**Hand-over after the visit to the greenhouse integrator**

He equips one tomato grower's site at a time and can't find enough people to take off the lower leaves. He wants a robot that runs on the heating pipes between the rows and cuts those leaves on both sides. He'll take 25 a year.

**The site**
- Pipes are 51 mm in diameter and lie on the floor, 520 mm between centres; some houses have 550. His technicians set the gauge. Some supports have settled by 5 mm.
- Stems hang up to 550 mm from the track's centre line. Cuts fall 0.8 to 1.7 m above the pipes.
- The robot must be at most 900 mm wide, pass a 2.2 m door, weigh no more than 300 kg, and turn within 2.5 m on the concrete main path.
- The air is warm and wet, with sap, spray and fallen leaves.

**The work**
- Stalks are up to 10 mm thick and take 150 N to shear. A leaf weighs up to 0.3 kg. The stub may be 6 mm long at most, because longer ones rot.
- Disease must not travel from plant to plant on the cutting edge, and nobody will be there to clean it.
- Travel in the row is at least 0.4 m/s.
- It works 20 hours on a charge, then fills up within 4 hours from his 48 V, 20 A chargers.

**People** share the rows. It must stop before it reaches them, with stop functions to PL d of ISO 13849-1. One person must be able to push a dead machine out of a row.

**Service** is by his own technicians, with hand tools. A blunt cutter has to be changed in the row.

This is a premium machine: uptime counts for more than price. We're a small-batch machine builder. The volume won't pay for moulds or casting tools, and two fitters build every unit.

**Design reasoning**

Heights are above the floor with the tyres on concrete. On the pipes the whole machine stands 8 mm higher, so the pipes' tops lie at 43 mm on this scale.

## Reaching both rows

**1. A lift carries a short arm.** A fixed shoulder at mid-height would have to reach √(580² + 450²) = 734 mm to the farthest stalk, and its straight arm would slope 38° there. Instead, the shoulder rides from 533 to 1,733 mm. With the arm level, the fork works 490 to 1,690 mm above the pipes, so one arm pose serves nearly the whole band.

The links are 280 and 270 mm, and the tool is 150 mm. A 10 mm stalk sits about 26 mm behind the tip, so the arm reaches it 644 mm from the mast's axis.

**2. One mast turns to both rows.** Two arms would double the drives, reducers and cutters. One mast slews 200°: the 180° between the rows, and 10° beyond each. It stands on a sealed four-point ring of 210 mm. A fixed 42 mm steel stay holds its top pivot.

**3. The lift is a ball screw.** Carriage, arm and leaf weigh about 8.7 kg, or 85 N; the drive gives 350 N. A belt would be lighter, but if it broke, the arm would fall. The 20 mm lead can run back, so the motor has a brake. Two size 15 rails guide the carriage.

**4. Arm joints.** I estimate 2 kg for the upper arm, 2.7 for the forearm and 1.2 for wrist and tool. Shoulder and elbow work hardest with the arm stretched level, and the wrist with the forearm upright and the tool turned level. With a leaf:

| Joint | Needed, N m | Rated, N m |
|---|---|---|
| Shoulder | 9.81 × (2 × 0.14 + 2.7 × 0.38 + 1.2 × 0.57 + 0.3 × 0.70) = 21.6 | 25 |
| Elbow | 9.81 × (2.7 × 0.10 + 1.2 × 0.29 + 0.3 × 0.42) = 7.3 | 16 |
| Wrist | 9.81 × (1.2 × 0.02 + 0.3 × 0.15) = 0.7 | 3.7 |

Strain-wave units with their own output bearings keep the joints short. Shoulder and elbow have brakes; wrist, roll and cutter rely on gear friction.

## Pipes and concrete without a changeover

**5. Rollers and tyres share each drive axle.** Retractable wheels would need a mechanism and a changeover at every row. Here a 164 mm steel roller sits inboard of a 250 mm tyre. On concrete the tyre carries; on the pipes the roller does, and the tyre clears the floor by 8 mm. The roller's web lies over the pipe at both gauges, and the flanged guide wheels slide on their axles.

Rated torque is 34 N m a side, so the motors could push with 2 × 34 / 0.082 = 829 N, though wet pipes give the rollers less grip. Rolling takes about 80 N at 3% of the weight. If the two axles carried all 260 kg, each would see 1,275 N × 170 mm / 1,534 mm³ = 141 MPa. This reverses as the axle turns, and the 1 mm fillet at the bearing about doubles it to 282 MPa; tempered 42CrMo4 endures about 500 MPa in reversed bending.

**6. The front guide axle is sprung.** With three rigid axles, a settled pipe could lift the drive rollers. The rear one is rigid; the front one moves 8 mm down and 15 up, and rocks 1.9° each way.

**7. Castors steady it on concrete, where the drive wheels steer by speed difference.** A castor that swung inward in a row would meet the pipe, so electric locks hold all four straight there. They latch: locks that opened when power fails would let a castor swing against a pipe as a dead machine is pushed out. On the concrete, a knob under each lock opens it by hand.

## A short stub and a clean edge

**8. A blade turns inside a forked tube.** A tubular blade with two prongs would cut at both walls and leave a slug in the fork. Mine has one prong and cuts only at the wall beside the stem. The fork is 13 mm wide. At the blade's 9.9 mm radius, 150 N needs 1.5 N m; the cutter gives 2.4, and the roll drive holds the nose with 2.

Nose and blade are stainless 420, hardened and ground. The blade runs in a 30 mm bronze bush under a lip seal. Two screws free them all as one cartridge.

**9. Ultraviolet light disinfects it.** A dip would need a tank and refills during 20 hours. The 28 mm nose goes up through a 31 mm mouth into a closed chamber under the mast's cap. The emitter lights only while a switch sees the nose.

## Power, cables and people

**10. Battery.** A lithium iron phosphate pack of 51.2 V × 80 Ah holds 4,096 Wh. At an estimated mean of 180 W, 20 hours take 3,600 Wh.

**11. Six cables twist through the slew hub.** Slip rings would have to carry motor current and camera links. A free bight of 590 mm between two clamps, laid untwisted at mid-range, takes 100° / 0.59 m = 169° a metre. The two thickest cables must be bought for 180.

**12. Two stopping layers.** A scanner at each end watches 700 mm ahead. On wet concrete at 0.76 m/s, with 0.2 s of delay, mostly the scanner's, and friction of 0.1 under the driven wheels, which carry 180 of the 260 kg, stopping takes 0.15 + 0.43 = 0.58 m. At a row's end and under the handle's thumb rocker, speed falls to 0.15 m/s and a second field of 200 mm takes over; if the field were muted instead, the bumper would touch people first. Stopping then takes 0.03 + 0.02 = 0.05 m. Sprung bumpers back the scanners up. They have 40 mm of stroke, and at least 31 mm remain after a switch opens, against an estimated stop of 21 mm on wet pipes and 25 mm on wet concrete. A safety relay cuts torque from the travel, slew and lift drives, and opens two contactors.

## Making 25 a year without moulds

- **Chassis:** sawn S235 square tube and laser-cut plate, MIG welded. Solid bosses pass through the long tubes, so screws don't crush them.
- **Hood and box:** folded 5052 sheet. Each hood side is one sheet, slit where creases meet.
- **Mast spine:** 6063 hollow profile. Both rail seats and a datum ridge are milled in one holding, so the seats lie in one plane. One rail lies against the ridge, and the carriage sets the other.
- **Arm bodies:** milled or turned 6061, with a sawn 6063 tube between shoulder and elbow. The shoulder housing's reducer seat and motor pilot are cut in one holding.
- **Arm covers, corner guards and belt guards:** sintered PA12, which allows lips, screw wells and clips without tooling. Foam gaskets seal the forearm.
- **Bought:** motors, reducers, bearings, guides, ball screw, belts, tyres, castors, battery, scanners, cameras and controls.

## Order of assembly and service

1. Weld and coat the chassis; fit guards, bumpers, scanners and castors.
2. Build the drive bogie separately and bolt it under the frame with four M8 screws.
3. Fit console, battery and electrical box, then guide axles and slew bed.
4. Press the top bearing onto the ball screw before the fixed bearing goes on, so that the force misses that one's balls. Build the mast on its turntable.
5. Lower the mast as its cables go down through the hub, and clamp them to the bed with the mast facing the nose.
6. Build the arm on the bench and bolt it to the carriage.
7. Fit shell and stay, prove the stop circuit, then close the hood.

In service, the battery lifts out once the deck panels and its straps are off, the bogie drops out from below, and motors slide to tension their belts.

## Check against the brief

- **Pipes at 520 and 550 mm, 5 mm settlement:** met; the front axle follows 8 mm.
- **Stems at 550 mm:** met straight on, 644. A stalk that points at the aisle needs the tool turned across the arm, where the fork reaches only about 520 unless the tool leans outward; to be tested on plants, with the slanted cut's stub.
- **Cuts at 0.8 to 1.7 m:** met. At 550 mm out, with the forearm raised, the stalk can be 1.94 m above the pipes.
- **Width 900 mm:** met, 800 over the bumpers.
- **Door 2.2 m:** met, 1.97 m to the antenna's tip.
- **Turning within 2.5 m:** met, 2 × √(400² + 1,050²) = 2.25 m.
- **Mass 300 kg:** about 260 by estimate; to be weighed.
- **Stalk 10 mm, 150 N; leaf 0.3 kg:** met by the sums above.
- **Stub 6 mm:** 12.75 − √(9.92² − 6.5²) = 5.3 mm at the stalk's worst edge, measured from the nose's side; to be tested on plants.
- **Disinfection:** to be tested. The light comes from above, along the blade's faces, so the dose at the edge sets the exposure time.
- **Row speed 0.4 m/s:** met, 0.50.
- **20 hours:** to be tested with a new battery, missed with an aged one; the side scanners' 2 × 6 W raise the mean to 192 W, and the battery holds 7% more than that takes. Aged to 80% of its capacity, it would last only 4,096 × 0.8 / 192 = 17 hours, so a larger pack has to be chosen.
- **Charging in 4 hours:** 75 Ah / 20 A = 3.75 h with the side scanners; the slower last phase is to be tested. The socket stays dead without a pilot signal, so he must be asked whether his chargers give one, and what their end voltage is.
- **Stopping before it reaches people:** missed beside the machine, where nothing watches the arm's sweep or the tail's swing in a turn. A safety scanner on each side must stop arm, lift, slew and any turn on the concrete before anyone comes within their reach. Its place, its height and its inputs at the safety relay have to be worked out, and its field has to be tested among the stems and in a turn on the main path. Ahead and behind, it is to be tested with both fields: 700 mm against 0.58 m at full speed, and 200 mm against 0.05 m at 0.15 m/s. Only under the handle's thumb rocker is the rear scanner muted, because the driver stands in its field; letting go stops the robot.
- **PL d:** to be validated.
- **Pushing it out dead:** a pull knob opens both travel brakes without power; the push is to be tested. The castors' locks stay shut when power fails, so no castor swings against a pipe on the way out; on the concrete they are opened by hand.
- **Cutter change in the row:** met, two screws.
- **Other service with hand tools:** to be tried by his technicians; the 40 kg battery takes two people or a hoist.
- **Two fitters for 25 a year:** not shown; the hours for each unit have to be added up.
- **Wet air, sap and spray:** to be tested.
- **Price:** not costed.

Weak spots that I accept:
- The bogie plate has the frame's least reserve. At 8 mm thick, by estimate, it would just pass yield at a window's corner if both wheels hit a 6 mm sill at full speed. It is 10 mm thick: in bending, the stress falls to (8 / 10)² = 64%, for 1.4 kg more.
- The thick slew cables have only about 4% in hand on twist when the mast meets its stops.
- The arm's looms hang in a free loop without a drag chain.
- The forearm can meet the mast over about the last 60° of the shoulder's range, so the controller stops it 70° before its end.

The model that follows doesn't have the side scanners or the larger battery yet, and I won't release it without them.

design.py (build123d, millimetres) builds the pieces and their assembly, and ends with product, the parts list, where each made piece names the folder of its shop programs. Its other words: bodies: what moves as one, the first standing still; joins: how the copies of a body hold; joints: a tree, each at 0 in the pose drawn; after: joints that move first; stops: copies that meet at the end of a range; couples: gears, screws, belts and cables; rolls: how it runs on the floor; springs: their two ends; cables: drawn only; order: each copy with the way it comes from, and how far; show: about six seconds of the product at work; along: threaded on before the wire is fixed; yearly: how many are made in a year; spec: the ratings, loads, sizes and flows of such a product; turn: leaves its place by turning; drives: what moves each axis; tools: tool points with their payload; unit: two parts of one bought reducer or screw. Part 1 of 6:

FILE: design.py
"""Greenhouse leaf-pruning robot: a pipe-rail base, a slewing mast with a lift, and a four-axis arm with a rotary shear.

The mast's axis is x = y = 0, the floor is z = 0, and the nose points to -y.
"""
from contextlib import contextmanager
from dataclasses import dataclass, replace
from functools import cache
from math import acos, asin, atan2, cos, degrees, dist, pi, radians, sin, tan

from build123d import *


# ---- Chassis
GAUGE, PIPE_D = 520, 51  # standard greenhouse pipe rail
PIPE_LIFT = 8  # pipes that lie on the floor lift the tyres so far off it
PIPE_TOP = PIPE_D - PIPE_LIFT
HALF_WIDTH, NOSE_Y, TAIL_Y, CORNER = 390, -385, 1450, 40
CHASSIS_TOP, BAND_LOW, SKIRT_LOW = 250, 160, 90
SHEET, PANEL, BRACKET_T, FOOT_T, PLATE = 2, 3, 5, 6, 8
TUBE, TUBE_WALL, TUBE_R, BOSS_D = 40, 3, 4.5, 16  # frame
FRAME_TOP = CHASSIS_TOP - PANEL
FRAME_MID, FRAME_LOW = FRAME_TOP - TUBE / 2, FRAME_TOP - TUBE
LONG_X = 170
BAY_X, INSIDE_X = LONG_X - TUBE / 2, HALF_WIDTH - PANEL
CASTOR_X, CASTOR_YS, CASTOR_HEIGHT, CASTOR_D, CASTOR_TRAIL = 335, (-30, 1090), 148, 100, 35
LOCK_DISC_D, LOCK_BOLT_D, LOCK_STROKE, LOCK_L = 84, 8, 6, 52  # the castors' directional locks
CROSS_YS, OUTRIGGER_YS = (-200, 680, 1250, 1415), (280, 680, *CASTOR_YS)
SHAFT_D, KEY_W, KEYWAY_TOP = 25, 8, 15.8  # DIN 6885 key 8 x 7
RAIL_AXLE_Y, RAIL_WHEEL_D, RAIL_FLANGE_D, RAIL_FLANGE_T, RAIL_WHEEL_W = 150, 100, 140, 12, 97
RAIL_PLAY = 9.5  # between flange and pipe, each side
RAIL_WHEEL_X = GAUGE / 2 - PIPE_D / 2 - RAIL_PLAY - RAIL_FLANGE_T
RAIL_AXLE_Z = PIPE_TOP + RAIL_WHEEL_D / 2  # on the pipes the weight lies between the drive rollers and the rigid rear axle
AXLE_DROP, AXLE_RISE, SADDLE_W, SADDLE_L, SADDLE_TOP, AXLE_ROD_L = 8, 15, 30, 40, 40, 70  # the front axle is sprung
AXLE_ROCK, ROD_SWAY = 1.9, 3  # it rocks so many degrees, 17 mm across the gauge, as its rods sway in their slots
RAIL_AXLE_HALF, SENSOR_BLOCK_L, SENSOR_BLOCK_HALF = 345, 35, 16
FRONT_AXLE_Z, AXLE_SPRING_L = RAIL_AXLE_Z - AXLE_DROP, AXLE_ROD_L - PLATE  # off the pipes it hangs on its rods
BUMPER_HALF, BUMPER_OUT, BUMPER_BACK, BUMPER_LOW, BUMPER_TOP, BUMPER_R = 400, 50, 20, 88, 138, 28
BUMPER_Z = (BUMPER_LOW + BUMPER_TOP) / 2
BUMPER_ROD_X, BUMPER_HANGER_Y, BUMPER_TRAVEL, LUG_T, ROD_LENGTH, SPRING_LENGTH = 170, 40, 40, 25, 100, 62
BUMPER_COIL, AXLE_COIL = (17, 1.3), (25, 3)  # outside and wire of the springs
SCANNER_SIZE, SCANNER_ZS, SCAN_Z, SLIT_HALF = 80, (85, 180), 150, 274  # it looks out through the slit over the bumper
RAIL_SENSOR_X, RAIL_SENSOR_AHEAD, RAIL_SENSOR_GAP = 267.5, 76, 22  # on the front axle, midway between the 520 and 550 gauges
BATTERY_Y, BATTERY_W, BATTERY_L, BATTERY_H, TRAY_Z, STRAP_YS = 965, 268, 520, 220, 110, (830, 1100)

# ---- Travel drive, along the axle from the middle
AXLE_Y, WHEEL_D, WHEEL_W, WHEEL_X, BOGIE_T = 450, 250, 50, 325, 10
ROLLER_D, ROLLER_X, ROLLER_WEB, ROLLER_RIM = WHEEL_D - 2 * PIPE_TOP, 203, 35, 6
AXLE_X, INNER_CHEEK_X, OUTER_CHEEK_X, TRAVEL_PULLEY_X = 30, 60, 160, 69
TRAVEL_TEETH, TRAVEL_CENTRES = (24, 36), 139.2  # belt 520-8M
UNIT_BOLTS, UNIT_FOOT, UNIT_RECESS, UNIT_LENGTH = 75, 9, 2, 28  # flange bearing UFL005
AXLE_COLLAR_D, AXLE_COLLAR_X, SPACER_X = 32, OUTER_CHEEK_X + PLATE + UNIT_RECESS, OUTER_CHEEK_X + PLATE + UNIT_LENGTH
SPACER_L = (WHEEL_X - SPACER_X - ROLLER_WEB) / 2
WEB_XS = (SPACER_X + SPACER_L, WHEEL_X - SPACER_L)
AXLE_KEYS = {"pulley": (87, 28), "roller": (sum(WEB_XS) / 2, 32), "wheel": (348, 40)}  # middle, length

# ---- Hood
DECK_Z, DECK_SLOPE = 386, 9  # underside of the deck at the mast
HOOD_FRONT, HOOD_REAR, HOOD_TAIL = (251, -258), (285, 1290), (187, 1382)  # corners of the deck in plan
HOOD_LOW, HOOD_WAIST_Y, HOOD_BEND_R, HOOD_FLANGE, HOOD_TAB_YS = CHASSIS_TOP + 2, 525, 4, 40, (-240, 140)
DECK_SEAM_Y, TAIL_SEAM_Y, DECK_SCREW_YS = 1060, 1256, (-205, -45, 45, 520, 1020, 1100, 1235)
WELL_R, DECK_HANDLE_Y = 210, 905
RECESS_Y, RECESS_Z, RECESS_H = 1285, 530, 70
VENT_Y, VENT_Z, VENT_SIZE, VENT_HOLE = 1218, 465, 116, 92

# ---- Console, from the middle of its foot
CONSOLE_Y, CONSOLE_HALF, CONSOLE_DEEP, CONSOLE_H = 1322, 160, 60, 600
DESK_FRONT, DESK_REAR, DESK_TOP, DESK_SLOPE, DESK_R = -63, 76, 685, 12, 16
HANDLE_D, GRIP_L, ROCKER_D, ROCKER_LEAD_Z, DESK_HOLE = 22, 145, 36, 632, 6
CONSOLE_END = TAIL_Y + BUMPER_OUT - BUMPER_TRAVEL - CONSOLE_Y  # the rear bumper leads all of it by its whole stroke
HANDLE_AT = (CONSOLE_END - ROCKER_D / 2, 620)
SCREEN_X, SCREEN_KNEE, SCREEN_TILT = -35, 705, 25

# ---- Electrical box
BOX_Y, BOX_HALF_W, BOX_HALF_L, BOX_H, MOUNT_H = 525, 220, 155, 130, 15
BOARD_L, BOARD_W, BOARD_T, BOARD_HOLES, STANDOFF_H = 90, 60, 1.6, (82, 52), 8

# ---- Slew
BED_HALF, BED_TOP, RING_Z, RING_H, RING_D, RING_BORE = 220, 262, 260, 25, 210, 90
SLEW_TEETH, SLEW_CENTRES = (28, 112), 160.9  # belt 700-5MGT
SLEW_PULLEY_Z, SLEW_PULLEY_W, SLEW_MOTOR_Z = RING_Z + 1 + RING_H, 22, 278
TABLE_R, TABLE_TOP, SLAB = 206, 350, 12
TABLE_LOW = TABLE_TOP - SLAB
SLEW_RANGE, STOP_R, BUFFER_H = (-190, 10), 170, 15
SLEW_MID = sum(SLEW_RANGE) / 2  # the mast faces the nose, and its loom hangs without twist
SLEW_LOOM = {"tool camera": (4, -24), "bus": (5, -16.5), "supply": (7, -7), "lift": (9, 5.5), "emitter": (4, 16), "mast camera": (5, 23.5)}  # diameter, and place along the clamps
CLAMP_HALF, CLAMP_H, CLAMP_DEEP, CLAMP_REACH, CLAMP_FOOT = 41, 16, 12, 30, (138, 18)  # the loom's two clamps
CLAMP_PAD, PAD_SQUEEZE, CABLE_PROUD, PEG_X, PEG_D, PEG_L = (56, 6), 0.6, 0.9, 63, 6, 4
JAW_CORNER, JAW_PEG_D, JAW_PEG_INSET = 6, 3, 2  # four pegs round the jaw's cut corners locate it with 0.3 of play
TABLE_CLAMP_Y, BED_CLAMP_Y, BED_CLAMP_INSET, SLEW_SAG = 7, 150, 10, 90

# ---- Mast
MAST_R, MAST_TOP, SHELL_T, SHELL_EDGE = 200, 1835, 1.5, 79  # the shell's edges, in degrees from +x
RIB_R, RIB_W, RIB_ZS = MAST_R - SHELL_T, 12, (440, 1060)
CAP_LOW, CAP_FRONT = MAST_TOP - SLAB, 85
POST, POST_X, POST_Y = 30, 47, 165
SPINE_X, SPINE_Y, SPINE_W, SPINE_T = -30, 110, 120, 40
GUIDE_SPAN, GUIDE_Z, GUIDE_L, GUIDE_PITCH, GUIDE_H, BLOCK_SPAN = 80, 455, 1360, 60, 28, 84  # size 15 profile rails
SCREW_AT, SCREW_LEAD, LIFT_MOTOR_Z, MOUNT_SIZE, MOUNT_LENGTH = (-130, 70), 20, 462, 64, 70  # the screw stands behind the upper arm's plane
LIFT_RANGE, CARRIAGE_HALF, NUT_BLOCK_Z = (-790, 410), 75, (27, 67)  # the buffers can give 7 mm before the ball nut meets anything
NUT_TOP, LOCK_NUT_ZS, BEARING_FLOAT = NUT_BLOCK_Z[1] + 10, (43, 51), 2
GUIDE_W, DATUM_W, DATUM_H = 15, 6, 1.5  # one rail lies against a milled ridge, and the carriage sets the other
CARRIAGE_BACK = SPINE_Y - GUIDE_H
CARRIAGE_Y = CARRIAGE_BACK - SLAB
LOOP_YS, LOOP_EYE = (-100, 2), 24  # fixed and moving end of the hanging loom
LIGHT_X, LIGHT_D, LIGHT_Z, LIGHT_L, CLIP_ZS = 77.5, 22, 924, 850, (948, 1299, 1640)
CAMERA_Z, UV_X = 1200, 97
UV_XS, UV_HALF, UV_SEAT, UV_LOW, UV_MOUTH = (-51, 24), 25, -16, -60, 31
UV_ROOM, UV_WINDOW, DOCK_X, DOCK_OUT = 38, 30, -17, 17  # the chamber is as wide and high as its switch needs free of metal
STAY_D, STAY_WALL, STAY_Y, STAY_Z, STAY_BEND, STAY_END = 42, 2, 270, 1895, 110, -30
ANTENNA_AT, AISLE_CAMERA_Y, AISLE_CAMERA_Z, AISLE_LEAD_Z = (45, 100), 72, 1775, 1655

# ---- Arm
SHOULDER_Z, UPPER_ARM, FOREARM, TOOL_LENGTH = 1323, 280, 270, 150
SHOULDER_DROOP, ELBOW_FOLD = 50, 140  # as parked
TOOL_Y = -34  # the plane in which the tool moves
LINK_YS, LINK_D, LINK_WALL, LINK_ENDS, SPIGOT_L = (10, 56), 50, 2.5, (50, 245), 25
LINK_Y = sum(LINK_YS) / 2
SHOULDER_D, SHOULDER_MOTOR_Y, SHOULDER_REDUCER_Y, FLANGE_T, MOTOR_FLOOR = 82, 22, 32, 10, 4
COVER_FRONT, COVER_BACK, COVER_FOOT, COVER_TOP, COVER_HALF, COVER_WALL, COVER_SPLIT = 36, -90, -106, 188, 38, 2, 7
RIM_W, LIP_T, LAP, FOAM_T, FOAM_GAP = 4, 1, 2, 1.5, 1  # the covers lap, and squeeze their foam gaskets by a third
THROAT_X, THROAT_Z, LEAD_HOLE = -86, 180, 12  # where wrist plate and belt leave the box; a hole that passes a motor's plug
ELBOW_SEAL, ROLL_SEAL, BLADE_SEAL = (45, 52, 4), (28, 35, 4), (16, 22, 3)  # shaft, seat and width of the lip seals
BLISTER_W, BLISTER_H = 44, 10
FRAME_YS, FRAME_FACE = (3, 11), -28  # the forearm frame's web, and its belt side
ARM_TEETH, ELBOW_CENTRES, WRIST_CENTRES = 24, 96, 114  # belts 264-3M and 300-3M
PLATE_XS, PLATE_W, PLATE_END_R = (-69, -55), 44, 29
WRIST_HALF, WRIST_LOW, WRIST_TOP, WRIST_DECK, WRIST_CHAMFER = 32, -44, 18, 3, 5
NECK_D, NECK_TOP, COLLAR_D, COLLAR_ZS, TOOL_CAMERA_X = 50, 54, 62, (50, 58), 50
MODULE, ROLL_TEETH, GEAR_ZS, BACKLASH = 0.8, (18, 42), (21, 26), 0.05
ROLL_SHAFT, CUTTER_SHAFT, SHANK_D, SPINDLE_TOP = 4, 6, 14, 67
ROLL_GEARHEAD, CUTTER_GEARHEAD, FLAT_MOTOR = 34, 43, 21  # lengths of three and four stages, and of the motor with its encoder
TURRET_D, TURRET_TOP, SPINDLE_ROOF, TANG_W, TANG_ZS = 25.5, 29, 34, 4, (34, 46)
ROLL_CENTRES = MODULE * sum(ROLL_TEETH) / 2
NOSE_BORE, FORK_Z, FORK_W, FORK_LEAD, FORK_LEAD_ANGLE = 20, 115, 13, 7, 30
BLADE_TOP, BLADE_FACE, BLADE_FLOOR, BLADE_HEAD, JOURNAL_Z = 139, 7, FORK_Z + 3.5, FORK_Z + 0.3, 76
SEAL_TOP, BUSH_L, GROOVE_D, GROOVE_W = FORK_Z - 1, 30, 15.2, 1.3  # groove for a snap ring SW 16
BUSH_Z = SEAL_TOP - BLADE_SEAL[2] - BUSH_L
GROOVE_Z = BUSH_Z - GROOVE_W - 0.2
PRONG_TOPS, CUTTER_SWING = {1: TOOL_LENGTH, -1: BLADE_TOP + 1}, 100

GREEN, DARK, BLACK, SILVER = "#2fa84f paint", "#41444b paint", "#232428 paint", "#c4c6c8 paint"
STEEL, ALU, ALU_SHEET, ALU_PROFILE, ACETAL = "mild steel S235", "aluminium 6061-T6", "aluminium 5052-H32", "aluminium 6063-T6", "acetal (POM)"


# ======================================================================== Features
X, Y, Z = Vector(1, 0, 0), Vector(0, 1, 0), Vector(0, 0, 1)
AXES, CUT, SIDES, HOME = {"X": X, "Y": Y, "Z": Z}, Mode.SUBTRACT, (1, -1), Location()
PITCH = {2: 0.4, 3: 0.5, 4: 0.7, 5: 0.8, 6: 1, 8: 1.25, 10: 1.5}
CLEARANCE = {2: 2.4, 3: 3.4, 4: 4.5, 4.2: 4.5, 5: 5.5, 6: 6.6, 8: 9}
COUNTERBORE = {3: 6, 4: 8, 5: 10, 6: 11, 8: 15}
STANDING, HANGING = (Align.CENTER, Align.CENTER, Align.MIN), (Align.CENTER, Align.CENTER, Align.MAX)


def spot(axis, level, u=0, v=0):
    """The point at that level on an axis; u and v are the other two coordinates, in the order x, y, z."""
    return Vector({"X": (level, u, v), "Y": (u, level, v), "Z": (u, v, level)}[axis])


def at(way, level, u=0, v=0):
    """A place whose own z points that way, such as "-Y"."""
    return Location(Plane(spot(way[1], level, u, v), x_dir=Y if way[1] == "X" else X, z_dir=AXES[way[1]] * int(way[0] + "1")))


def polar(r, angle, about=(0, 0)):
    return about[0] + r * cos(radians(angle)), about[1] + r * sin(radians(angle))


def circle_of(d, count, start=0, about=(0, 0)):
    return [polar(d / 2, start + 360 * k / count, about) for k in range(count)]


def corners(w, h, about=(0, 0)):
    return [(about[0] + a * w / 2, about[1] + b * h / 2) for a, b in ((1, 1), (-1, 1), (-1, -1), (1, -1))]


def both_sides(*points):
    """The right half of an outline, followed by its mirror image."""
    return [*points, *[(-p[0], *p[1:]) for p in reversed(points)]]


def outline(*points, soften=fillet):
    """A sketch through corners (u, v), or (u, v, radius) where they are rounded."""
    turn = sum(a[0] * b[1] - a[1] * b[0] for a, b in zip(points, points[1:] + points[:1]))
    with BuildSketch() as sketch:
        Polygon(*[p[:2] for p in (points if turn > 0 else points[::-1])], align=None)
        for u, v, size in [p for p in points if len(p) > 2]:
            soften(sketch.vertices().sort_by_distance((u, v, 0))[0], size)
    return sketch.sketch


def oblong(w, h, r=0, about=(0, 0)):
    return outline(*[(*p, r) if r else p for p in corners(w, h, about)])


def lobes(r0, r1, length, angle=0):
    """A sketch round two circles, the first at the origin."""
    lean = 90 - degrees(asin((r0 - r1) / length))
    far = polar(length, angle)
    with BuildSketch() as sketch:
        with BuildLine():
            near_arc = CenterArc((0, 0), r0, angle + lean, 360 - 2 * lean)
            far_arc = CenterArc(far, r1, angle - lean, 2 * lean)
            Line(near_arc @ 1, far_arc @ 0)
            Line(far_arc @ 1, near_arc @ 0)
        make_face()
    return sketch.sketch


def border(outer, inner):
    with BuildSketch() as sketch:
        add(outer)
        add(inner, mode=CUT)
    return sketch.sketch


def prism(sketch, axis, start, end, mode=Mode.ADD):
    plane = {"X": Plane.YZ.offset(start), "Y": Plane.XZ.offset(-start), "Z": Plane.XY.offset(start)}[axis]
    extrude(plane * sketch, amount=end - start, dir=AXES[axis], mode=mode)


def block(xs, ys, zs, mode=Mode.ADD):
    with Locations(tuple(sum(span) / 2 for span in (xs, ys, zs))):
        Box(*[abs(span[1] - span[0]) for span in (xs, ys, zs)], mode=mode)


def rod(d, axis, start, end, points=((0, 0),), mode=Mode.ADD):
    with Locations(*[at("+" + axis, min(start, end), *p) for p in points]):
        Cylinder(d / 2, abs(end - start), align=STANDING, mode=mode)


def bore(d, axis, start, end, points=((0, 0),), lead=0):
    """Round holes, with a lead-in chamfer at their start."""
    rod(d, axis, start, end, points, CUT)
    if lead:
        with Locations(*[at(("+" if end > start else "-") + axis, start, *p) for p in points]):
            Cone(d / 2 + lead, d / 2, lead, align=STANDING, mode=CUT)


def slots(d, axis, start, end, points, play, angle=0):
    """Long holes, in which a screw or rod slides so far each way."""
    for point in points:
        prism(Pos(*polar(-play, angle, point)) * lobes(d / 2, d / 2, 2 * play, angle), axis, start, end, CUT)


def turned(*profile, mode=Mode.ADD):
    """A body about z through corners (diameter, z), or (diameter, z, chamfer)."""
    revolve(Plane.XZ * outline(*[(p[0] / 2, *p[1:]) for p in profile], soften=chamfer), Axis.Z, mode=mode)


def ring(d, inside, start, end):
    turned((inside, start), (d, start), (d, end), (inside, end))


def barbs(hole, count):
    """The profile of a soft plug's ribs, 4 apart, which stand 0.4 into the wall."""
    return [(hole - 1, 0), *[p for k in range(count) for p in ((hole + 0.8, -4 * k - 0.5), (hole + 0.8, -4 * k - 2), (hole - 1, -4 * k - 4))]]


def involute(teeth):
    """A spur gear of 20 degrees, with a tooth on +x."""
    pitch_r = MODULE * teeth / 2
    base_r, root_r, tip_r = pitch_r * cos(radians(20)), pitch_r - 1.25 * MODULE, pitch_r + MODULE
    unwound = lambda r: tan(acos(base_r / r)) - acos(base_r / r)
    half = lambda r: degrees((pi * MODULE / 2 - BACKLASH) / (2 * pitch_r) + unwound(pitch_r) - unwound(r))
    low = max(base_r, root_r)
    radii = [low + (tip_r - low) * k / 4 for k in range(5)]
    with BuildSketch() as sketch:
        with BuildLine():
            for middle in [360 * k / teeth for k in range(teeth)]:
                for side in SIDES:
                    Spline(*[polar(r, middle + side * half(r)) for r in radii])
                    if low > root_r:
                        Line(polar(root_r, middle + side * half(low)), polar(low, middle + side * half(low)))
                CenterArc((0, 0), tip_r, middle - half(tip_r), 2 * half(tip_r))
                CenterArc((0, 0), root_r, middle + half(low), 360 / teeth - 2 * half(low))
        make_face()
    return sketch.sketch


# ---- Sheet metal
def sides_of(points):
    return list(zip(points, points[1:] + points[:1]))


def set_back(points, origin, inward, distance):
    """What is left of a flat face when a strip along one edge goes into a bend."""
    kept = []
    for p, q in sides_of(points):
        a, b = (p - origin).dot(inward) - distance, (q - origin).dot(inward) - distance
        kept += [p] * (a >= 0) + ([p + (q - p) * (a / (a - b))] if a * b < 0 else [])
    return kept


def folded(faces, metal, thickness, radii, relief=0):
    """Sheet through flat faces; the first edge of each lies on an edge of an earlier one, and is bent there.

    metal: the side of the first face on which the sheet lies. radii: inside, one a bend. relief: slit at each end of a bend.
    """
    faces = [[Vector(p) for p in face] for face in faces]
    normal = Face(Wire.make_polygon(faces[0])).normal_at()
    normals, flats, bends = [normal if normal.dot(metal) > 0 else -normal], list(faces), []
    for child, radius in enumerate(radii, 1):
        origin, along = faces[child][0], (faces[child][1] - faces[child][0]).normalized()
        square = lambda p: (p - origin) - along * (p - origin).dot(along)
        parent = next(k for k in range(child) if any(square(p).length + square(q).length < 1e-4 for p, q in sides_of(faces[k])))
        a, b = [max(map(square, faces[k]), key=lambda v: v.length).normalized() for k in (parent, child)]
        angle, outside = 180 - a.get_angle(b), normals[parent].dot(b) > 0
        reach = radius + thickness * outside
        back = reach * tan(radians(angle / 2))
        hinge = Axis(origin + a * back + normals[parent] * (reach if outside else -reach), b.cross(a))
        normals.append(normals[parent].rotate(Axis((0, 0, 0), hinge.direction), angle))
        flats[parent], flats[child] = set_back(flats[parent], origin, a, back), set_back(flats[child], origin, b, back)
        bends.append((parent, child, origin, along, a, b, back, hinge, angle))
    extrude(Face(Wire.make_polygon(flats[0])), thickness, dir=normals[0])
    for parent, child, origin, along, a, b, back, hinge, angle in bends:
        spans = [[(p - origin).dot(along) for p in flats[k] if abs((p - origin).dot(way) - back) < 1e-5] for k, way in ((parent, a), (child, b))]
        start, end = [origin + a * back + along * s for s in (max(map(min, spans)) + relief, min(map(max, spans)) - relief)]
        through = normals[parent] * thickness
        revolve(Face(Wire.make_polygon([start, end, end + through, start + through])), hinge, angle)
        extrude(Face(Wire.make_polygon(flats[child])), thickness, dir=normals[child])


def bent(path, axis, start, end, metal, thickness):
    """A strip bent along a path of corners (u, v), or (u, v, inside radius) where that isn't the usual one."""
    faces = [[spot(axis, start, *p[:2]), spot(axis, end, *p[:2]), spot(axis, end, *q[:2]), spot(axis, start, *q[:2])] for p, q in zip(path, path[1:])]
    folded(faces, metal, thickness, [p[2] if len(p) > 2 else thickness for p in path[1:-1]])


# ---- Screw patterns: one pattern gives the clearance holes, the tapped holes and the screws' places
@dataclass(frozen=True)
class Screws:
    kind: str  # Cap, Button, Sunk, Set or Tapping
    d: float
    length: float
    grip: float  # from under the head to where the thread takes hold
    seats: tuple  # under the heads, z outward

    def on(self, *places):
        return replace(self, seats=tuple(place * seat for place in places for seat in self.seats))

    def within(self, place):
        return self.on(place.inverse())

    def below(self, depth):
        return [seat * Pos(0, 0, -depth) for seat in self.seats]

    @property
    def thread_depth(self):
        return self.length - self.grip + 2 * PITCH[self.d]

    def threads(self, depth=None):
        """The tapped holes of a bought unit."""
        ends = zip(self.below(self.grip), self.below(self.grip + (depth or self.thread_depth)))
        return [{"male": False, "d": self.d, "pitch": PITCH[self.d], "from": list(a.position), "to": list(b.position)} for a, b in ends]


def screws(kind, d, length, grip, way, level, points=((0, 0),)):
    return Screws(kind, d, length, grip, tuple(at(way, level, *p) for p in points))


def thread(d, pitch, start, end, male=True):
    return [{"male": male, "d": d, "pitch": pitch, "from": [0, 0, start], "to": [0, 0, end]}]


def sink(places, d, depth):
    with Locations(*places):
        Cylinder(d / 2, depth, align=HANGING, mode=CUT)


def drilled(places, d, depth):
    sink(places, d, depth)
    with Locations(*[place * Pos(0, 0, -depth) for place in places]):
        Cone(0, d / 2, 0.3 * d, align=HANGING, mode=CUT)


def clear(pattern, counterbore=0):
    """Clearance holes through the grip, countersunk or counterbored for the heads."""
    sink(pattern.below(-0.5), CLEARANCE[pattern.d], pattern.grip + 1)
    with Locations(*pattern.seats):
        if pattern.kind == "Sunk":
            Cone(0, 1.15 * pattern.d, 1.15 * pattern.d, align=HANGING, mode=CUT)
        if counterbore:
            Cylinder(COUNTERBORE[pattern.d] / 2, counterbore, align=STANDING, mode=CUT)


def tap(pattern, through=0):
    """Tapped holes: through that much metal, or blind with the tap drill's run-out."""
    sink(pattern.below(pattern.grip), pattern.d, through or pattern.thread_depth)
    if not through:
        drilled(pattern.below(pattern.grip), pattern.d - PITCH[pattern.d], pattern.thread_depth + 2 * PITCH[pattern.d])


CLINCH = {4: (5.4, 7.9, 2), 5: (6.4, 8.7, 2), 6: (8.7, 11, 4)}  # shank, body, height


def clinch_holes(pattern):
    sink(pattern.below(pattern.grip - SHEET - 0.5), CLINCH[pattern.d][0], SHEET + 1)


# ---- The parts list
PIECES = {}


def listed(function, entry):
    """Enters make_side_skirt in the parts list as "Side skirt"."""
    PIECES[function.__name__[5:].replace("_", " ").capitalize()] = entry
    return cache(function)


def made(material, finish):
    return lambda function: listed(function, {"folder": function.__name__[5:], "material": material, "finish": finish})


def bought(what, grams, finish, **more):
    return lambda function: listed(function, {"bought": what, "grams": grams, "finish": finish, **more})


# ======================================================================== Standard parts
STANDARDS = {"Cap": "ISO4762 M", "Button": "ISO7380 M", "Sunk": "ISO10642 M", "Set": "ISO4026 M", "Tapping": "TAPPING "}
CAP_HEADS = {2: (3.8, 1.5), 3: (5.5, 2.5), 4: (7, 3), 5: (8.5, 4), 6: (10, 5), 8: (13, 6)}  # diameter, key
BUTTON_HEADS = {3: (5.7, 2), 4: (7.6, 2.5), 5: (9.5, 3), 6: (10.5, 4), 8: (14, 5)}
BEARINGS = {696: (6, 8.9, 15, 5), 6002: (15, 20.4, 32, 9), 6005: (25, 32, 47, 12), 6805: (25, 28.8, 37, 7)}  # bore, inner ring, outside, width
SEALED_BEARINGS = {6002: (9, 21), 6005: (25, 55)}  # 2RS, where spray reaches them: grams of the inner and the outer ring


def hexagon(flats):
    return outline(*circle_of(flats / cos(radians(30)), 6))


@cache
def make_screw(kind, d, length):
    shank = [(0, -length), (d, -length, min(0.12 * d, 0.6))]
    with BuildPart() as part:
        if kind == "Cap":
            (head, key), top = CAP_HEADS[d], d
            turned(*shank, (d, 0), (head, 0), (head, top, 0.1 * d), (0, top))
        elif kind == "Button":
            (head, key), top = BUTTON_HEADS[d], 0.55 * d
            turned(*shank, (d, 0), (head, 0), (head, 0.15 * top), (0.9 * head, 0.4 * top), (0.5 * head, top), (0, top))
        elif kind == "Sunk":
            key, top = BUTTON_HEADS[d][1], 0
            turned(*shank, (d, -0.62 * d), (2.24 * d, 0), (0, 0))
        elif kind == "Set":
            key, top = d / 2, 0
            turned(*shank, (d, 0), (0, 0))
        else:
            key, top = 3, 3.5
            turned((0, -length), (0.8, -length), (d, 0.8 * d - length), (d, 0), (8, 0), (8, top, 1.4), (0, top))
        prism(hexagon(key), "Z", top - 0.4 * d, top, CUT)
    return part.part


@cache
def make_lock_nut(d):
    flats, height, overall = {4: (7, 3.2, 5), 5: (8, 4.7, 6.2), 8: (13, 6.8, 9.2)}[d]
    with BuildPart() as part:
        prism(hexagon(flats), "Z", 0, height)
        rod(0.87 * flats, "Z", height, overall)
        bore(d, "Z", 0, overall)
    return part.part


@cache
def make_clinch_nut(d):
    shank, body, height = CLINCH[d]
    with BuildPart() as part:
        turned((d, -0.9), (shank, -0.9), (shank, 0), (body, 0), (body, height), (d, height))
    return part.part


@cache
def make_bearing_ring(number, outer):
    inside, middle, outside, width = BEARINGS[number]
    with BuildPart() as part:
        ring(outside, middle + 0.2, 0, width) if outer else ring(middle, inside, 0, width)
    return part.part


WASHER_T, WIDE_HOLE = 3, 9  # in a wide hole an M6 screw moves 1.5 each way


@bought("thick washer DIN 7349 6.4 x 17 x 3", 5, "stainless steel")
def make_wide_washer():
    with BuildPart() as part:
        ring(17, 6.4, -WASHER_T, 0)
    return part.part


@bought("thin lock nut M12 x 1", 4, "nickel", threads=thread(12, 1, 0, 4, False))
def make_sensor_nut():
    with BuildPart() as part:
        prism(hexagon(17), "Z", 0, 4)
        bore(12, "Z", 0, 4)
    return part.part


@bought("inductive safety proximity switch M12 x 1, non-flush, 8 mm on all metals, 24 V", 25, "nickel", threads=thread(12, 1, 0, -38))
def make_proximity_switch():
    with BuildPart() as part:
        turned((0, 0), (12, 0, 0.5), (12, -38), (8, -38), (8, -42), (0, -42))
    return part.part


def lip_seal(shaft, seat, width, tight=0.2):
    """Its lip faces +z, the wet side, and is drawn 0.15 into the shaft."""
    heel, cuff = shaft + 1.6, seat - 2.4
    with BuildPart() as part:
        turned((heel, 0), (seat + tight, 0, 0.3), (seat + tight, width, 0.3), (cuff, width), (cuff, 1), (heel + 0.6, 1), (shaft + 0.8, width), (shaft - 0.3, width - 0.4), (shaft - 0.3, width - 0.8))
    return part.part


def toothed(pitch, teeth, start, end):
    """The rim of a timing pulley."""
    outside = pitch * teeth / pi - 0.25 * pitch
    rod(outside, "Z", start, end)
    bore(0.6 * pitch, "Z", start, end, circle_of(outside - 0.2 * pitch, teeth))


def pulley(pitch, teeth, width, hub_d, hub_length):
    """A flanged timing pulley, standing on its hub."""
    rod(hub_d, "Z", 0, hub_length)
    toothed(pitch, teeth, hub_length + 1, hub_length + 1 + width)
    for z in (hub_length, hub_length + 1 + width):
        rod(round(pitch * teeth / pi + 3), "Z", z, z + 1)


def belt(pitch, teeth, centres, width):
    """A timing belt from the driven pulley, at the origin, to the motor's on +x."""
    motor_r, driven_r = [pitch * n / (2 * pi) for n in teeth]
    half = 0.125 * pitch
    prism(lobes(driven_r + half, motor_r + half, centres), "Z", -width / 2, width / 2)
    prism(lobes(driven_r - half, motor_r - half, centres), "Z", -width / 2, width / 2, CUT)


def keyed_bore(d, key_w, key_top, start, end):
    bore(d, "Z", start, end)
    block((0, key_top), (-key_w / 2, key_w / 2), (start, end), CUT)


def flat(d, start, end):
    """A flat 0.5 deep on the +x side of a shaft."""
    block((d / 2 - 0.5, d / 2 + 0.5), (-d / 2, d / 2), (start, end), CUT)


def servo(top, length):
    """A 60 mm servo motor that hangs under that level: stator, brake and encoder cap."""
    prism(oblong(60, 60, 8), "Z", top - length + 20, top)
    block((-31, 31), (-31, 31), (top - length + 50, top - length + 51), CUT)
    rod(56, "Z", top - length, top)


# ======================================================================== Chassis: one MIG weldment
ENDS = (Pos(0, NOSE_Y, 0), Pos(0, TAIL_Y, 0) * Rot(0, 0, 180))  # their y points into the chassis
LONG_TUBES = [Pos(side * LONG_X, 0, FRAME_MID) for side in SIDES]
CASTORS = [Pos(side * CASTOR_X, y, 0) for y in CASTOR_YS for side in SIDES]
CONSOLE, BOX = Pos(0, CONSOLE_Y, CHASSIS_TOP), Pos(0, BOX_Y, FRAME_TOP + MOUNT_H)
CHAMFER_FACES = [Pos(side * (HALF_WIDTH - CORNER / 2), CORNER / 2, 0) * Rot(0, 0, side * 45) for side in SIDES]

BED_SCREWS = screws("Cap", 8, 30, BED_TOP - FRAME_TOP, "+Z", BED_TOP, both_sides((LONG_X, -200), (LONG_X, 225)))
BOGIE_SCREWS = screws("Cap", 8, 20, BOGIE_T, "-Z", FRAME_LOW - BOGIE_T, corners(2 * LONG_X, 180, (0, AXLE_Y)))  # the bogie drops out from below
STRAP_SCREWS = screws("Cap", 8, 12, SHEET, "+Z", SHEET, both_sides((LONG_X, 0)))
STRAPS = [Pos(0, y, FRAME_TOP) for y in STRAP_YS]
BOX_SCREWS = screws("Cap", 8, 10, SHEET, "+Z", SHEET, corners(2 * LONG_X, 2 * BOX_HALF_L - 50))
BOX_MOUNTS = BOX_SCREWS.on(BOX).below(SHEET + MOUNT_H)
BOSSES = BOX_MOUNTS + [place for pattern in (BED_SCREWS, BOGIE_SCREWS, STRAP_SCREWS.on(*STRAPS)) for place in pattern.below(pattern.grip)]
CASTOR_SCREWS = screws("Cap", 8, 12, 3, "-Z", CASTOR_HEIGHT - 3, corners(80, 60))
FOOT_SCREWS = screws("Cap", 8, 20, FOOT_T + PANEL, "+Z", FOOT_T, corners(200, 64))
GUARD_SCREWS = screws("Tapping", 4.2, 16, PANEL, "+Y", PANEL, [(0, 180), (0, 225)])
RAIL_BLOCK_SCREWS = screws("Button", 5, 20, 12 + SHEET, "-Y", -BUMPER_OUT - 12, both_sides((212, 107), (308, 107)))
HOOD_TAB_SCREWS = [screws("Button", 5, 8, PANEL + SHEET, way, side * HALF_WIDTH, [(y, 232) for y in HOOD_TAB_YS]) for way, side in zip(("+X", "-X"), SIDES)]
BRACKET_SCREW = screws("Button", 5, 8, SHEET, "+X", 0, [(0, 24)])
BUMPER_RODS = both_sides((BUMPER_ROD_X, BUMPER_Z))
LUG_FACE = SHEET + LUG_T - BUMPER_OUT
BUMPER_BUSHES = [at("+Y", LUG_FACE + SPRING_LENGTH, *p) for p in BUMPER_RODS]
BUSH_NOSE, BUSH_FLANGE = BUMPER_HANGER_Y + PLATE - LUG_FACE - SPRING_LENGTH, 6
BUSH_SCREWS = screws("Cap", 5, 12, BUSH_FLANGE, "+Z", BUSH_NOSE + BUSH_FLANGE, both_sides((18, 0)))
HANGER_BACK, HANGER_X = BUMPER_HANGER_Y + PLATE, BAY_X - PLATE / 2
STEM_X, SWITCH_X, SWITCH_LEAD_X, SWITCH_OUT, FLAG_GAP = 124, 92, 62, 12, 6
FLAG_Y = HANGER_BACK + SWITCH_OUT + FLAG_GAP
BUMPER_FLAGS = [at("+Y", FLAG_Y, side * STEM_X, BUMPER_Z) * Rot(0, 0, 90 + 90 * side) for side in SIDES]
BUMPER_SWITCHES = [at("+Y", FLAG_Y - FLAG_GAP, side * SWITCH_X, BUMPER_Z) for side in SIDES]
SCANNER, SCANNER_SOCKET = Pos(0, HANGER_BACK + SCANNER_SIZE / 2, 0), (52, 22, BUMPER_Z)
SCANNER_SCREWS = screws("Cap", 5, 16, PLATE, "-Y", -SCANNER_SIZE / 2 - PLATE, corners(56, 20, (0, BUMPER_Z)))
FRONT_AXLE, REAR_AXLE = [end * Pos(0, RAIL_AXLE_Y, z) for end, z in zip(ENDS, (FRONT_AXLE_Z, RAIL_AXLE_Z))]
SENSOR_BRACKETS = [FRONT_AXLE * Pos(0, 0, SENSOR_BLOCK_HALF + BRACKET_T / 2) * Rot(0, angle, 0) for angle in (0, 180)]
SENSOR_BLOCKS = [FRONT_AXLE * Rot(0, 0, angle) * Pos(RAIL_AXLE_HALF, 0, 0) for angle in (0, 180)]
SENSOR_SCREWS = screws("Cap", 6, 20, SENSOR_BLOCK_HALF + BRACKET_T - SHAFT_D / 2, "+Z", SENSOR_BLOCK_HALF + BRACKET_T, [(9, 0), (SENSOR_BLOCK_L - 9, 0)])
RAIL_SENSORS = [FRONT_AXLE * Pos(side * RAIL_SENSOR_X, -RAIL_SENSOR_AHEAD, SENSOR_BLOCK_HALF) for side in SIDES]
RAIL_SWITCH = at("-Z", RAIL_SENSOR_GAP - RAIL_WHEEL_D / 2 - SENSOR_BLOCK_HALF)
THRUST_T, THRUST_PLAY = 3, 1  # a washer, and its play, between saddle and guide
SADDLE_INSET = SADDLE_W / 2 + THRUST_T + THRUST_PLAY
SADDLES = [FRONT_AXLE * Rot(0, 0, angle) * Pos(BAY_X - PLATE - SADDLE_INSET, 0, 0) for angle in (0, 180)]
SADDLE_SCREW = screws("Cap", 6, 20, (SADDLE_L - SHAFT_D) / 2, "+Y", SADDLE_L / 2)
FLAG_SCREW = screws("Cap", 6, 12, PANEL, "+Z", PANEL)
KEEPER_SCREWS = screws("Cap", 6, 10, PANEL, "-X", -PLATE / 2 - PANEL, both_sides((18, RAIL_AXLE_Z + 32)))


def box_tube(axis, start, end):
    prism(oblong(TUBE, TUBE, TUBE_R), axis, start, end)
    prism(oblong(TUBE - 2 * TUBE_WALL, TUBE - 2 * TUBE_WALL, TUBE_R - TUBE_WALL), axis, start, end, CUT)


@made(STEEL, DARK)
def make_long_tube():
    with BuildPart() as part:
        box_tube("Y", NOSE_Y + PANEL, TAIL_Y - PANEL)
        bore(BOSS_D, "Z", -TUBE / 2, TUBE / 2, [(0, boss.position.Y) for boss in BOSSES if boss.position.X > 0])
    return part.part


@made(STEEL, DARK)
def make_frame_boss():
    """Welded flush through both walls of a long tube, so that screws clamp on solid steel."""
    with BuildPart() as part:
        rod(BOSS_D, "Z", -TUBE, 0)
        tap(screws("Cap", 8, 16, 0, "+Z", 0))
    return part.part


@made(STEEL, DARK)
def make_cross_tube():
    with BuildPart() as part:
        box_tube("X", -BAY_X, BAY_X)
        bore(6, "Z", -TUBE / 2, 0)  # vent
    return part.part


@made(STEEL, DARK)
def make_outrigger():
    with BuildPart() as part:
        box_tube("X", LONG_X + TUBE / 2, INSIDE_X)
        bore(6, "Z", -TUBE / 2, 0, [(LONG_X + 50, 0)])  # vent
    return part.part


@made(STEEL, DARK)
def make_castor_leg():
    with BuildPart() as part:
        box_tube("Z", CASTOR_HEIGHT + PLATE, FRAME_LOW)
    return part.part


@made(STEEL, DARK)
def make_castor_pad():
    with BuildPart() as part:
        prism(oblong(100, 90, 8), "Z", CASTOR_HEIGHT, CASTOR_HEIGHT + PLATE)
        bore(14, "Z", CASTOR_HEIGHT, CASTOR_HEIGHT + PLATE)  # vent
        tap(CASTOR_SCREWS, PLATE)
    return part.part


def axle_fork(axle_z):
    """The plate that hangs from a long tube, clear of the cross tube beside it."""
    low, step, top = axle_z - 14, FRAME_LOW - 3, FRAME_TOP - 10
    prism(outline((-30, low, 8), (30, low, 8), (30, step, 4), (10, step, 4), (10, top, 4), (-50, top, 4), (-50, FRAME_LOW)), "X", -PLATE / 2, PLATE / 2)


@made(STEEL, DARK)
def make_axle_hanger():
    with BuildPart() as part:
        axle_fork(RAIL_AXLE_Z)
        prism(Pos(0, RAIL_AXLE_Z) * lobes(SHAFT_D / 2 + 0.15, 15, 30, -90), "X", -PLATE, PLATE, CUT)  # a fork that rides on the axle
        tap(KEEPER_SCREWS, PLATE)
    return part.part


@made(STEEL, DARK)
def make_axle_guide():
    """The front axle slides in its slot, so the drive rollers keep their load where a pipe support has settled 8 mm."""
    play = 0.4
    with BuildPart() as part:
        axle_fork(FRONT_AXLE_Z)
        prism(Pos(0, RAIL_AXLE_Z + AXLE_RISE - play) * lobes(SHAFT_D / 2 + play, SHAFT_D / 2 + play, 60, -90), "X", -PLATE, PLATE, CUT)
        prism(outline(*both_sides((SHAFT_D / 2 - 1, FRONT_AXLE_Z - 8), (SHAFT_D / 2 + 4, FRONT_AXLE_Z - 16))), "X", -PLATE, PLATE, CUT)  # lead-in
    return part.part


@made(STEEL, DARK)
def make_spring_seat():
    """Its slot leaves the rod free sideways, so one wheel rises alone with nothing to cock."""
    with BuildPart() as part:
        prism(outline((SADDLE_INSET, -17), (SADDLE_INSET, 17), (-18, 17, 8), (-18, -17, 8)), "Z", 0, PLATE)
        slots(13, "Z", 0, PLATE, [(0, 0)], ROD_SWAY)
    return part.part


@made(STEEL, "zinc steel")
def make_axle_keeper():
    faces = (-PLATE / 2 - PANEL, -PLATE / 2)
    with BuildPart() as part:
        prism(outline(*both_sides((27, RAIL_AXLE_Z - 22, 18), (27, RAIL_AXLE_Z + 42, 6))), "X", *faces)
        bore(SHAFT_D + 0.3, "X", *faces, [(0, RAIL_AXLE_Z)])
        clear(KEEPER_SCREWS)
    return part.part


@made(STEEL, DARK)
def make_bumper_hanger():
    """The scanner looks over its middle, 70 degrees each way between its legs."""
    half = BUMPER_ROD_X + 32
    with BuildPart() as part:
        prism(outline(*both_sides((half, SKIRT_LOW + 1, 5), (half, BAND_LOW, 10), (185, FRAME_LOW), (140, FRAME_LOW), (140, BUMPER_TOP + 1, 8))), "Y", 0, PLATE)
        bore(GROMMET_HOLE, "Y", 0, PLATE, both_sides(*[(x, BUMPER_Z) for x in (BUMPER_ROD_X, STEM_X, SWITCH_LEAD_X)]))
        bore(12, "Y", 0, PLATE, both_sides((SWITCH_X, BUMPER_Z)))  # M12 x 1 for the bumper's switches
        tap(BUSH_SCREWS.on(*BUMPER_BUSHES).within(Pos(0, BUMPER_HANGER_Y, 0)), PLATE)
        clear(SCANNER_SCREWS.on(SCANNER).within(Pos(0, BUMPER_HANGER_Y, 0)))
    return part.part

@made(STEEL, DARK)
def make_side_skirt():
    front, rear = NOSE_Y + CORNER, TAIL_Y - CORNER
    with BuildPart() as part:
        notches = [p for y in CASTOR_YS for p in ((y - 115, SKIRT_LOW), (y - 65, 130, 20), (y + 65, 130, 20), (y + 115, SKIRT_LOW))]
        back, over = BUMPER_BACK + BUMPER_TRAVEL + 2 - CORNER, BUMPER_TOP + 3  # room for the bumpers' ends
        foot = ((front, over), (front + back, over, 3), (front + back, SKIRT_LOW, 3), *notches, (rear - back, SKIRT_LOW, 3), (rear - back, over, 3), (rear, over))
        prism(outline(*foot, (rear, CHASSIS_TOP), (front, CHASSIS_TOP)), "X", -PANEL, 0)
        clear(HOOD_TAB_SCREWS[0].within(Pos(HALF_WIDTH, 0, 0)))
    return part.part


@made(STEEL, DARK)
def make_end_panel():
    short = 1.6  # leaves an open corner for the weld
    with BuildPart() as part:
        bent(both_sides((HALF_WIDTH - short, CORNER - short), (HALF_WIDTH - CORNER, 0)), "Z", BUMPER_TOP + 3, CHASSIS_TOP, Y, PANEL)
        prism(outline(*both_sides((SLIT_HALF, BUMPER_TOP), (SLIT_HALF, BAND_LOW, 3))), "Y", 0, PANEL, CUT)  # the scanner's slit
        clear(GUARD_SCREWS.on(*CHAMFER_FACES))
    return part.part


@made(STEEL, DARK)
def make_top_plate():
    rear, inner = TAIL_Y - PANEL, LOOM_X + 24
    with BuildPart() as part:
        half = ((inner, CROSS_YS[2] - TUBE / 2 + 8, 20), (inner, HOOD_WAIST_Y, 10), (INSIDE_X, HOOD_WAIST_Y), (INSIDE_X, rear - CORNER), (INSIDE_X - CORNER, rear))
        prism(outline(*both_sides(*half)), "Z", FRAME_TOP, CHASSIS_TOP)
        clear(FOOT_SCREWS.on(CONSOLE))
    return part.part


@made(STEEL, DARK)
def make_console_pad():
    """Under the top plate: it leads a push on the handle into the long tubes."""
    with BuildPart() as part:
        prism(oblong(2 * BAY_X, 96, 3), "Z", -PLATE, 0)
        tap(FOOT_SCREWS.on(Pos(0, 0, PANEL)), PLATE)
    return part.part


@made(STEEL, DARK)
def make_battery_tray():
    with BuildPart() as part:
        bent(both_sides((BAY_X, FRAME_MID + 8), (BAY_X, TRAY_Z)), "Y", -BATTERY_L / 2, BATTERY_L / 2, -X, SHEET)
        bore(20, "Z", TRAY_Z, TRAY_Z + SHEET, corners(200, 400))  # drains
    return part.part


@made(STEEL, DARK)
def make_hood_bracket():
    with BuildPart() as part:
        bent([(-SHEET, 40), (-SHEET, 0), (-32, 0)], "Y", -15, 15, -X, BRACKET_T)
        tap(BRACKET_SCREW, BRACKET_T)
    return part.part


@made(STEEL, "zinc steel")
def make_sensor_bracket():
    """Lies on the end of the front axle and reaches round the wheel, so its switch rises and falls with the wheel."""
    inner, outer, back, front = RAIL_SENSOR_X - 23, RAIL_AXLE_HALF + SENSOR_BLOCK_L, 22 - RAIL_SENSOR_AHEAD, -23 - RAIL_SENSOR_AHEAD
    with BuildPart() as part:
        prism(outline((RAIL_AXLE_HALF, 12, 4), (outer, 12, 4), (outer, -60, 20), (320, front, 20), (inner, front, 12), (inner, back, 12), (RAIL_AXLE_HALF, back, 10)),
              "Z", -BRACKET_T / 2, BRACKET_T / 2)
        bore(30.6, "Z", -BRACKET_T, BRACKET_T, [(RAIL_SENSOR_X, -RAIL_SENSOR_AHEAD)])
        clear(SENSOR_SCREWS.on(SENSOR_BLOCKS[0]).within(SENSOR_BRACKETS[0]))
    return part.part


@bought("inductive proximity switch M30 x 1.5, non-flush, 40 mm, 24 V", 130, "nickel", threads=thread(30, 1.5, -12, -55))
def make_rail_switch():
    """Finds the pipe's end ahead of the front axle. Its gap stays within 22 +- 2 of the assured 32; with the axle hanging it clears a pipe on the floor by 6."""
    with BuildPart() as part:
        turned((0, 0), (27, 0, 1), (27, -12), (30, -12), (30, -55), (12, -55), (12, -65), (0, -65))
    return part.part


@bought("thin lock nut M30 x 1.5", 16, "nickel", threads=thread(30, 1.5, 0, 5, False))
def make_rail_switch_nut():
    with BuildPart() as part:
        prism(hexagon(36), "Z", 0, 5)
        bore(30, "Z", 0, 5)
    return part.part


@bought("safety laser scanner 24 V 6 W, 80 x 80 x 95, two protective fields at once up to 3 m, each with its own outputs, 70 mm resolution, IP65", 550, "black plastic", threads=SCANNER_SCREWS.threads())
def make_safety_scanner():
    """Its 700 mm field covers the 450 mm in which the robot stops from full speed on a wet floor, and its 200 mm field the 40 mm from 0.15 m/s.

    Its plane lies 107 over the pipes, and 85 at the field's end where a support has settled: above fallen leaves.
    """
    (low, top), (sill, lintel) = SCANNER_ZS, (SCAN_Z - 15, SCAN_Z + 15)
    with BuildPart() as part:
        prism(oblong(SCANNER_SIZE, SCANNER_SIZE, 5), "Z", low, sill)
        turned((0, sill), (62, sill), (74, lintel), (74, top, 2), (0, top))
        rod(14, "X", 0, SCANNER_SOCKET[0], [SCANNER_SOCKET[1:]])  # keyed socket
        tap(SCANNER_SCREWS)
    return part.part


def corner_guard(side):
    """A ribbed fender that rounds off a chamfered corner of the chassis."""
    inner, top = SLIT_HALF, CHASSIS_TOP - 2
    plan = lambda proud: outline((inner, 0), (inner, -proud), (HALF_WIDTH - 1 + proud, -proud, 32 + proud), (HALF_WIDTH - 1 + proud, CORNER - 2),
                                 (HALF_WIDTH - 2, CORNER - 2), (HALF_WIDTH - CORNER, 0))
    with BuildPart() as part:
        prism(plan(2), "Z", BAND_LOW, top)
        for z in range(BAND_LOW, top, 19):
            prism(plan(5), "Z", z, z + 12)
        prism(outline((inner, BAND_LOW + 4), (338, top), (inner, top)), "Y", -6, 1, CUT)
        sink(GUARD_SCREWS.on(CHAMFER_FACES[0]).below(PANEL), 3.3, 14)
        if side < 0:
            mirror(about=Plane.YZ, mode=Mode.REPLACE)
    return part.part


@made("PA12", "#2b2c30 plastic")
def make_right_guard():
    return corner_guard(1)


@made("PA12", "#2b2c30 plastic")
def make_left_guard():
    return corner_guard(-1)


# ---- Castors and rail wheels
# The locks shut while the rail switches see the pipes, so no castor swings into a pipe as the robot backs out of a row. Without power they stay as they are, and a knob under each opens it by hand.
CASTOR = "sprung swivel castor 100 x 32 with latching directional lock 24 V 6 W and hand release, polyurethane, 150 kg, 20 mm of travel at 10 N/mm, adjustable preload, plate holes 80 x 60"
SWIVEL_Z = CASTOR_HEIGHT - 10
CROWN_Z = SWIVEL_Z - 9
CASTOR_LOCK = at("+X", -LOCK_DISC_D / 2 - 1, 0, CROWN_Z + 2)  # the open bolt's tip


@bought(CASTOR, 450, "zinc steel")
def make_castor_plate():
    tip = CASTOR_LOCK.position
    with BuildPart() as part:
        prism(oblong(100, 85, 10), "Z", CASTOR_HEIGHT - 3, CASTOR_HEIGHT)
        turned((0, SWIVEL_Z + 7), (68, SWIVEL_Z + 7), (68, SWIVEL_Z - 4, 3), (40, SWIVEL_Z - 4), (40, SWIVEL_Z), (52, SWIVEL_Z), (52, SWIVEL_Z + 4), (0, SWIVEL_Z + 4))
        prism(oblong(24, 26, 3, (0, tip.Z + 2)), "X", tip.X - LOCK_L, tip.X - 2)  # the lock's solenoid
        rod(14, "Z", tip.Z - 22, tip.Z - 10, [(tip.X - 40, 0)])  # its release knob, drawn fast
        sink([CASTOR_LOCK], LOCK_BOLT_D + 0.1, 20)
        sink([CASTOR_LOCK * Pos(0, 0, LOCK_STROKE - 20)], 14.1, LOCK_STROKE + 16)
        clear(CASTOR_SCREWS)
    return part.part


@bought(CASTOR, 27, "steel")
def make_castor_bolt():
    with BuildPart() as part:
        turned((0, 0), (LOCK_BOLT_D, 0, 1.5), (LOCK_BOLT_D, -20), (14, -20), (14, -36), (0, -36))
    return part.part


@bought(CASTOR, 600, "zinc steel")
def make_castor_fork():
    """Set to stand 5 mm into its travel, with 18 kg at the front and 30 at the rear: on the pipes it hangs 3 mm off the floor.

    The driven wheels keep 180 kg on the flat, and 120 kg in a hollow of 15 mm.
    """
    axle, rim = (CASTOR_TRAIL, CASTOR_D / 2), LOCK_DISC_D / 2
    with BuildPart() as part:
        prism(outline((-8, CROWN_Z + 3), (-4, 62, 8), (18, 62, 8), (30, CROWN_Z + 3)), "X", -23, 23)
        prism(Pos(*axle) * lobes(13, 10, 72, 148), "X", -21, 21)  # swing arm, drawn fast to the fork
        block((-18, 18), (-60, 60), (0, CROWN_Z), CUT)
        block((-18, 18), (-34, -12), (86, 90))
        rod(22, "Z", 90, CROWN_Z, [(0, -20)])  # spring cartridge
        turned((0, CROWN_Z), (LOCK_DISC_D, CROWN_Z), (LOCK_DISC_D, CROWN_Z + 4), (39.8, CROWN_Z + 4), (39.8, SWIVEL_Z + 0.1), (51.8, SWIVEL_Z + 0.1), (51.8, SWIVEL_Z + 4), (0, SWIVEL_Z + 4))
        slots(LOCK_BOLT_D + 0.4, "Z", CROWN_Z, CROWN_Z + 4, both_sides((rim, 0)), LOCK_STROKE - 1)  # the lock's notches, straight ahead and straight back
        rod(12, "X", -21, 21, [axle])
        for side in SIDES:
            prism(Pos(*axle) * hexagon(13), "X", side * 21, side * 27)  # the axle bolt's head and nut
    return part.part


@bought(CASTOR, 350, "#c8862b plastic")
def make_castor_wheel():
    with BuildPart() as part:
        half = [(12.1, 17.8), (30, 17.8), (34, 8), (76, 8), (80, 16), (CASTOR_D, 16, 3)]
        turned(*half, *[(p[0], -p[1], *p[2:]) for p in reversed(half)])
    return part.part


@made("stainless steel 304", "stainless steel")
def make_rail_axle():
    with BuildPart() as part:
        rod(SHAFT_D, "X", -RAIL_AXLE_HALF, RAIL_AXLE_HALF)  # ground bar, h8; the wheels slide out to the 550 gauge
    return part.part


@made("stainless steel 304", "stainless steel")
def make_front_rail_axle():
    """The saddles' screws keep it from turning, and its ends carry the rail switches."""
    end = RAIL_AXLE_HALF + SENSOR_BLOCK_L
    with BuildPart() as part:
        rod(SHAFT_D, "X", -end, end)  # ground bar, h8
        tap(SENSOR_SCREWS.on(*SENSOR_BLOCKS).within(FRONT_AXLE))
        tap(SADDLE_SCREW.on(*SADDLES).within(FRONT_AXLE))
    return part.part


@made(ALU, "aluminium")
def make_sensor_block():
    """A flat seat for the sensor bracket, whose screws go through it into the axle's end."""
    with BuildPart() as part:
        prism(oblong(2 * SENSOR_BLOCK_HALF, 2 * SENSOR_BLOCK_HALF), "X", 0, SENSOR_BLOCK_L)
        bore(SHAFT_D, "X", 0, SENSOR_BLOCK_L)
        clear(SENSOR_SCREWS)
    return part.part


@made(ACETAL, "black plastic")
def make_rail_wheel():
    seat, depth = BEARINGS[6005][2] - 0.15, BEARINGS[6005][3]  # a press fit in acetal
    with BuildPart() as part:
        turned((seat, 0, 0.5), (RAIL_FLANGE_D, 0, 1), (RAIL_FLANGE_D, 8), (RAIL_WHEEL_D, RAIL_FLANGE_T), (RAIL_WHEEL_D, RAIL_WHEEL_W, 2),
               (seat, RAIL_WHEEL_W, 0.5), (seat, RAIL_WHEEL_W - depth), (40, RAIL_WHEEL_W - depth), (40, depth), (seat, depth))
    return part.part


COLLAR_SCREW = screws("Set", 6, 8, 0, "+X", SHAFT_D / 2 + 8, [(0, 9)])


@bought("shaft collar 25 with a bearing shoulder, stainless", 90, "stainless steel", threads=COLLAR_SCREW.threads(8))
def make_shaft_collar():
    with BuildPart() as part:
        turned((SHAFT_D + 0.04, 0), (31, 0), (31, 2), (41, 2), (41, 16, 1), (SHAFT_D + 0.04, 16))
        tap(COLLAR_SCREW, 10)
    return part.part


@made(ALU, "aluminium")
def make_axle_saddle():
    with BuildPart() as part:
        prism(oblong(SADDLE_W, SADDLE_L), "Z", -SADDLE_L / 2, SADDLE_TOP)
        bore(SHAFT_D, "X", -SADDLE_W / 2, SADDLE_W / 2)
        tap(screws("Cap", 10, 16, 0, "+Z", SADDLE_TOP))
        clear(SADDLE_SCREW)
    return part.part


@bought("acetal thrust washer 25.3 x 40 x 3", 3, "white plastic", material=ACETAL)
def make_thrust_washer():
    """Takes the flanges' side load to the guide at the axle's own height."""
    with BuildPart() as part:
        ring(40, SHAFT_D + 0.3, 0, THRUST_T)
    return part.part


@bought("nylon spacer sleeve 12.3 x 18 x 12", 2, "white plastic", material="PA6")
def make_spring_sleeve():
    """Centres the spring's foot, so that the rod sways clear of its coils."""
    with BuildPart() as part:
        turned((12.3, 0), (18, 0), (18, 12, 1), (12.3, 12))
    return part.part


def coil(outside, wire, length):
    with BuildPart() as part:
        ring(outside, outside - 2 * wire, 0, length)
    return part.part


def shoulder_screw(length):
    with BuildPart() as part:
        turned((0, -16), (10, -16, 0.8), (10, 0), (12, 0), (12, length), (18, length), (18, length + 9, 0.8), (0, length + 9))
        prism(hexagon(6), "Z", length + 4, length + 9, CUT)
    return part.part


@made("stainless spring steel 301", "stainless steel")
def make_axle_spring():
    """Presses its wheel on the pipe with 135 N."""
    return coil(*AXLE_COIL, AXLE_SPRING_L)


@bought("shoulder screw ISO 7379 12 x 70, M10, stainless", 85, "stainless steel", threads=thread(10, 1.5, 0, -16))
def make_axle_rod():
    return shoulder_screw(AXLE_ROD_L)


# ---- Bumpers
# At a row's end and under the rocker, the safety relay allows 0.15 m/s and heeds the scanners' 200 mm fields; under the rocker the rear scanner is muted. The bumpers back them up.
# The robot then stops in 8 mm of delay and 13 of sliding on wet pipes, of the 31 mm or more that are left after a switch opens.
def bumper_face():
    bent(both_sides((BUMPER_HALF, BUMPER_BACK), (BUMPER_HALF, -BUMPER_OUT, BUMPER_R)), "Z", BUMPER_LOW, BUMPER_TOP, -X, SHEET)


@made(ALU_SHEET, GREEN)
def make_front_bumper():
    with BuildPart() as part:
        bumper_face()
        clinch_holes(RAIL_BLOCK_SCREWS)
    return part.part


@made(ALU_SHEET, GREEN)
def make_rear_bumper():
    with BuildPart() as part:
        bumper_face()
    return part.part


@made(ALU_SHEET, GREEN)
def make_bumper_plate():
    half, edge = BUMPER_HALF - SHEET, BUMPER_HANGER_Y - BUMPER_TRAVEL
    with BuildPart() as part:
        prism(outline(*both_sides((half, SHEET - BUMPER_OUT, BUMPER_R), (half, BUMPER_BACK), (345, BUMPER_BACK, 5), (325, edge, 5))), "Z", 0, SHEET)
    return part.part
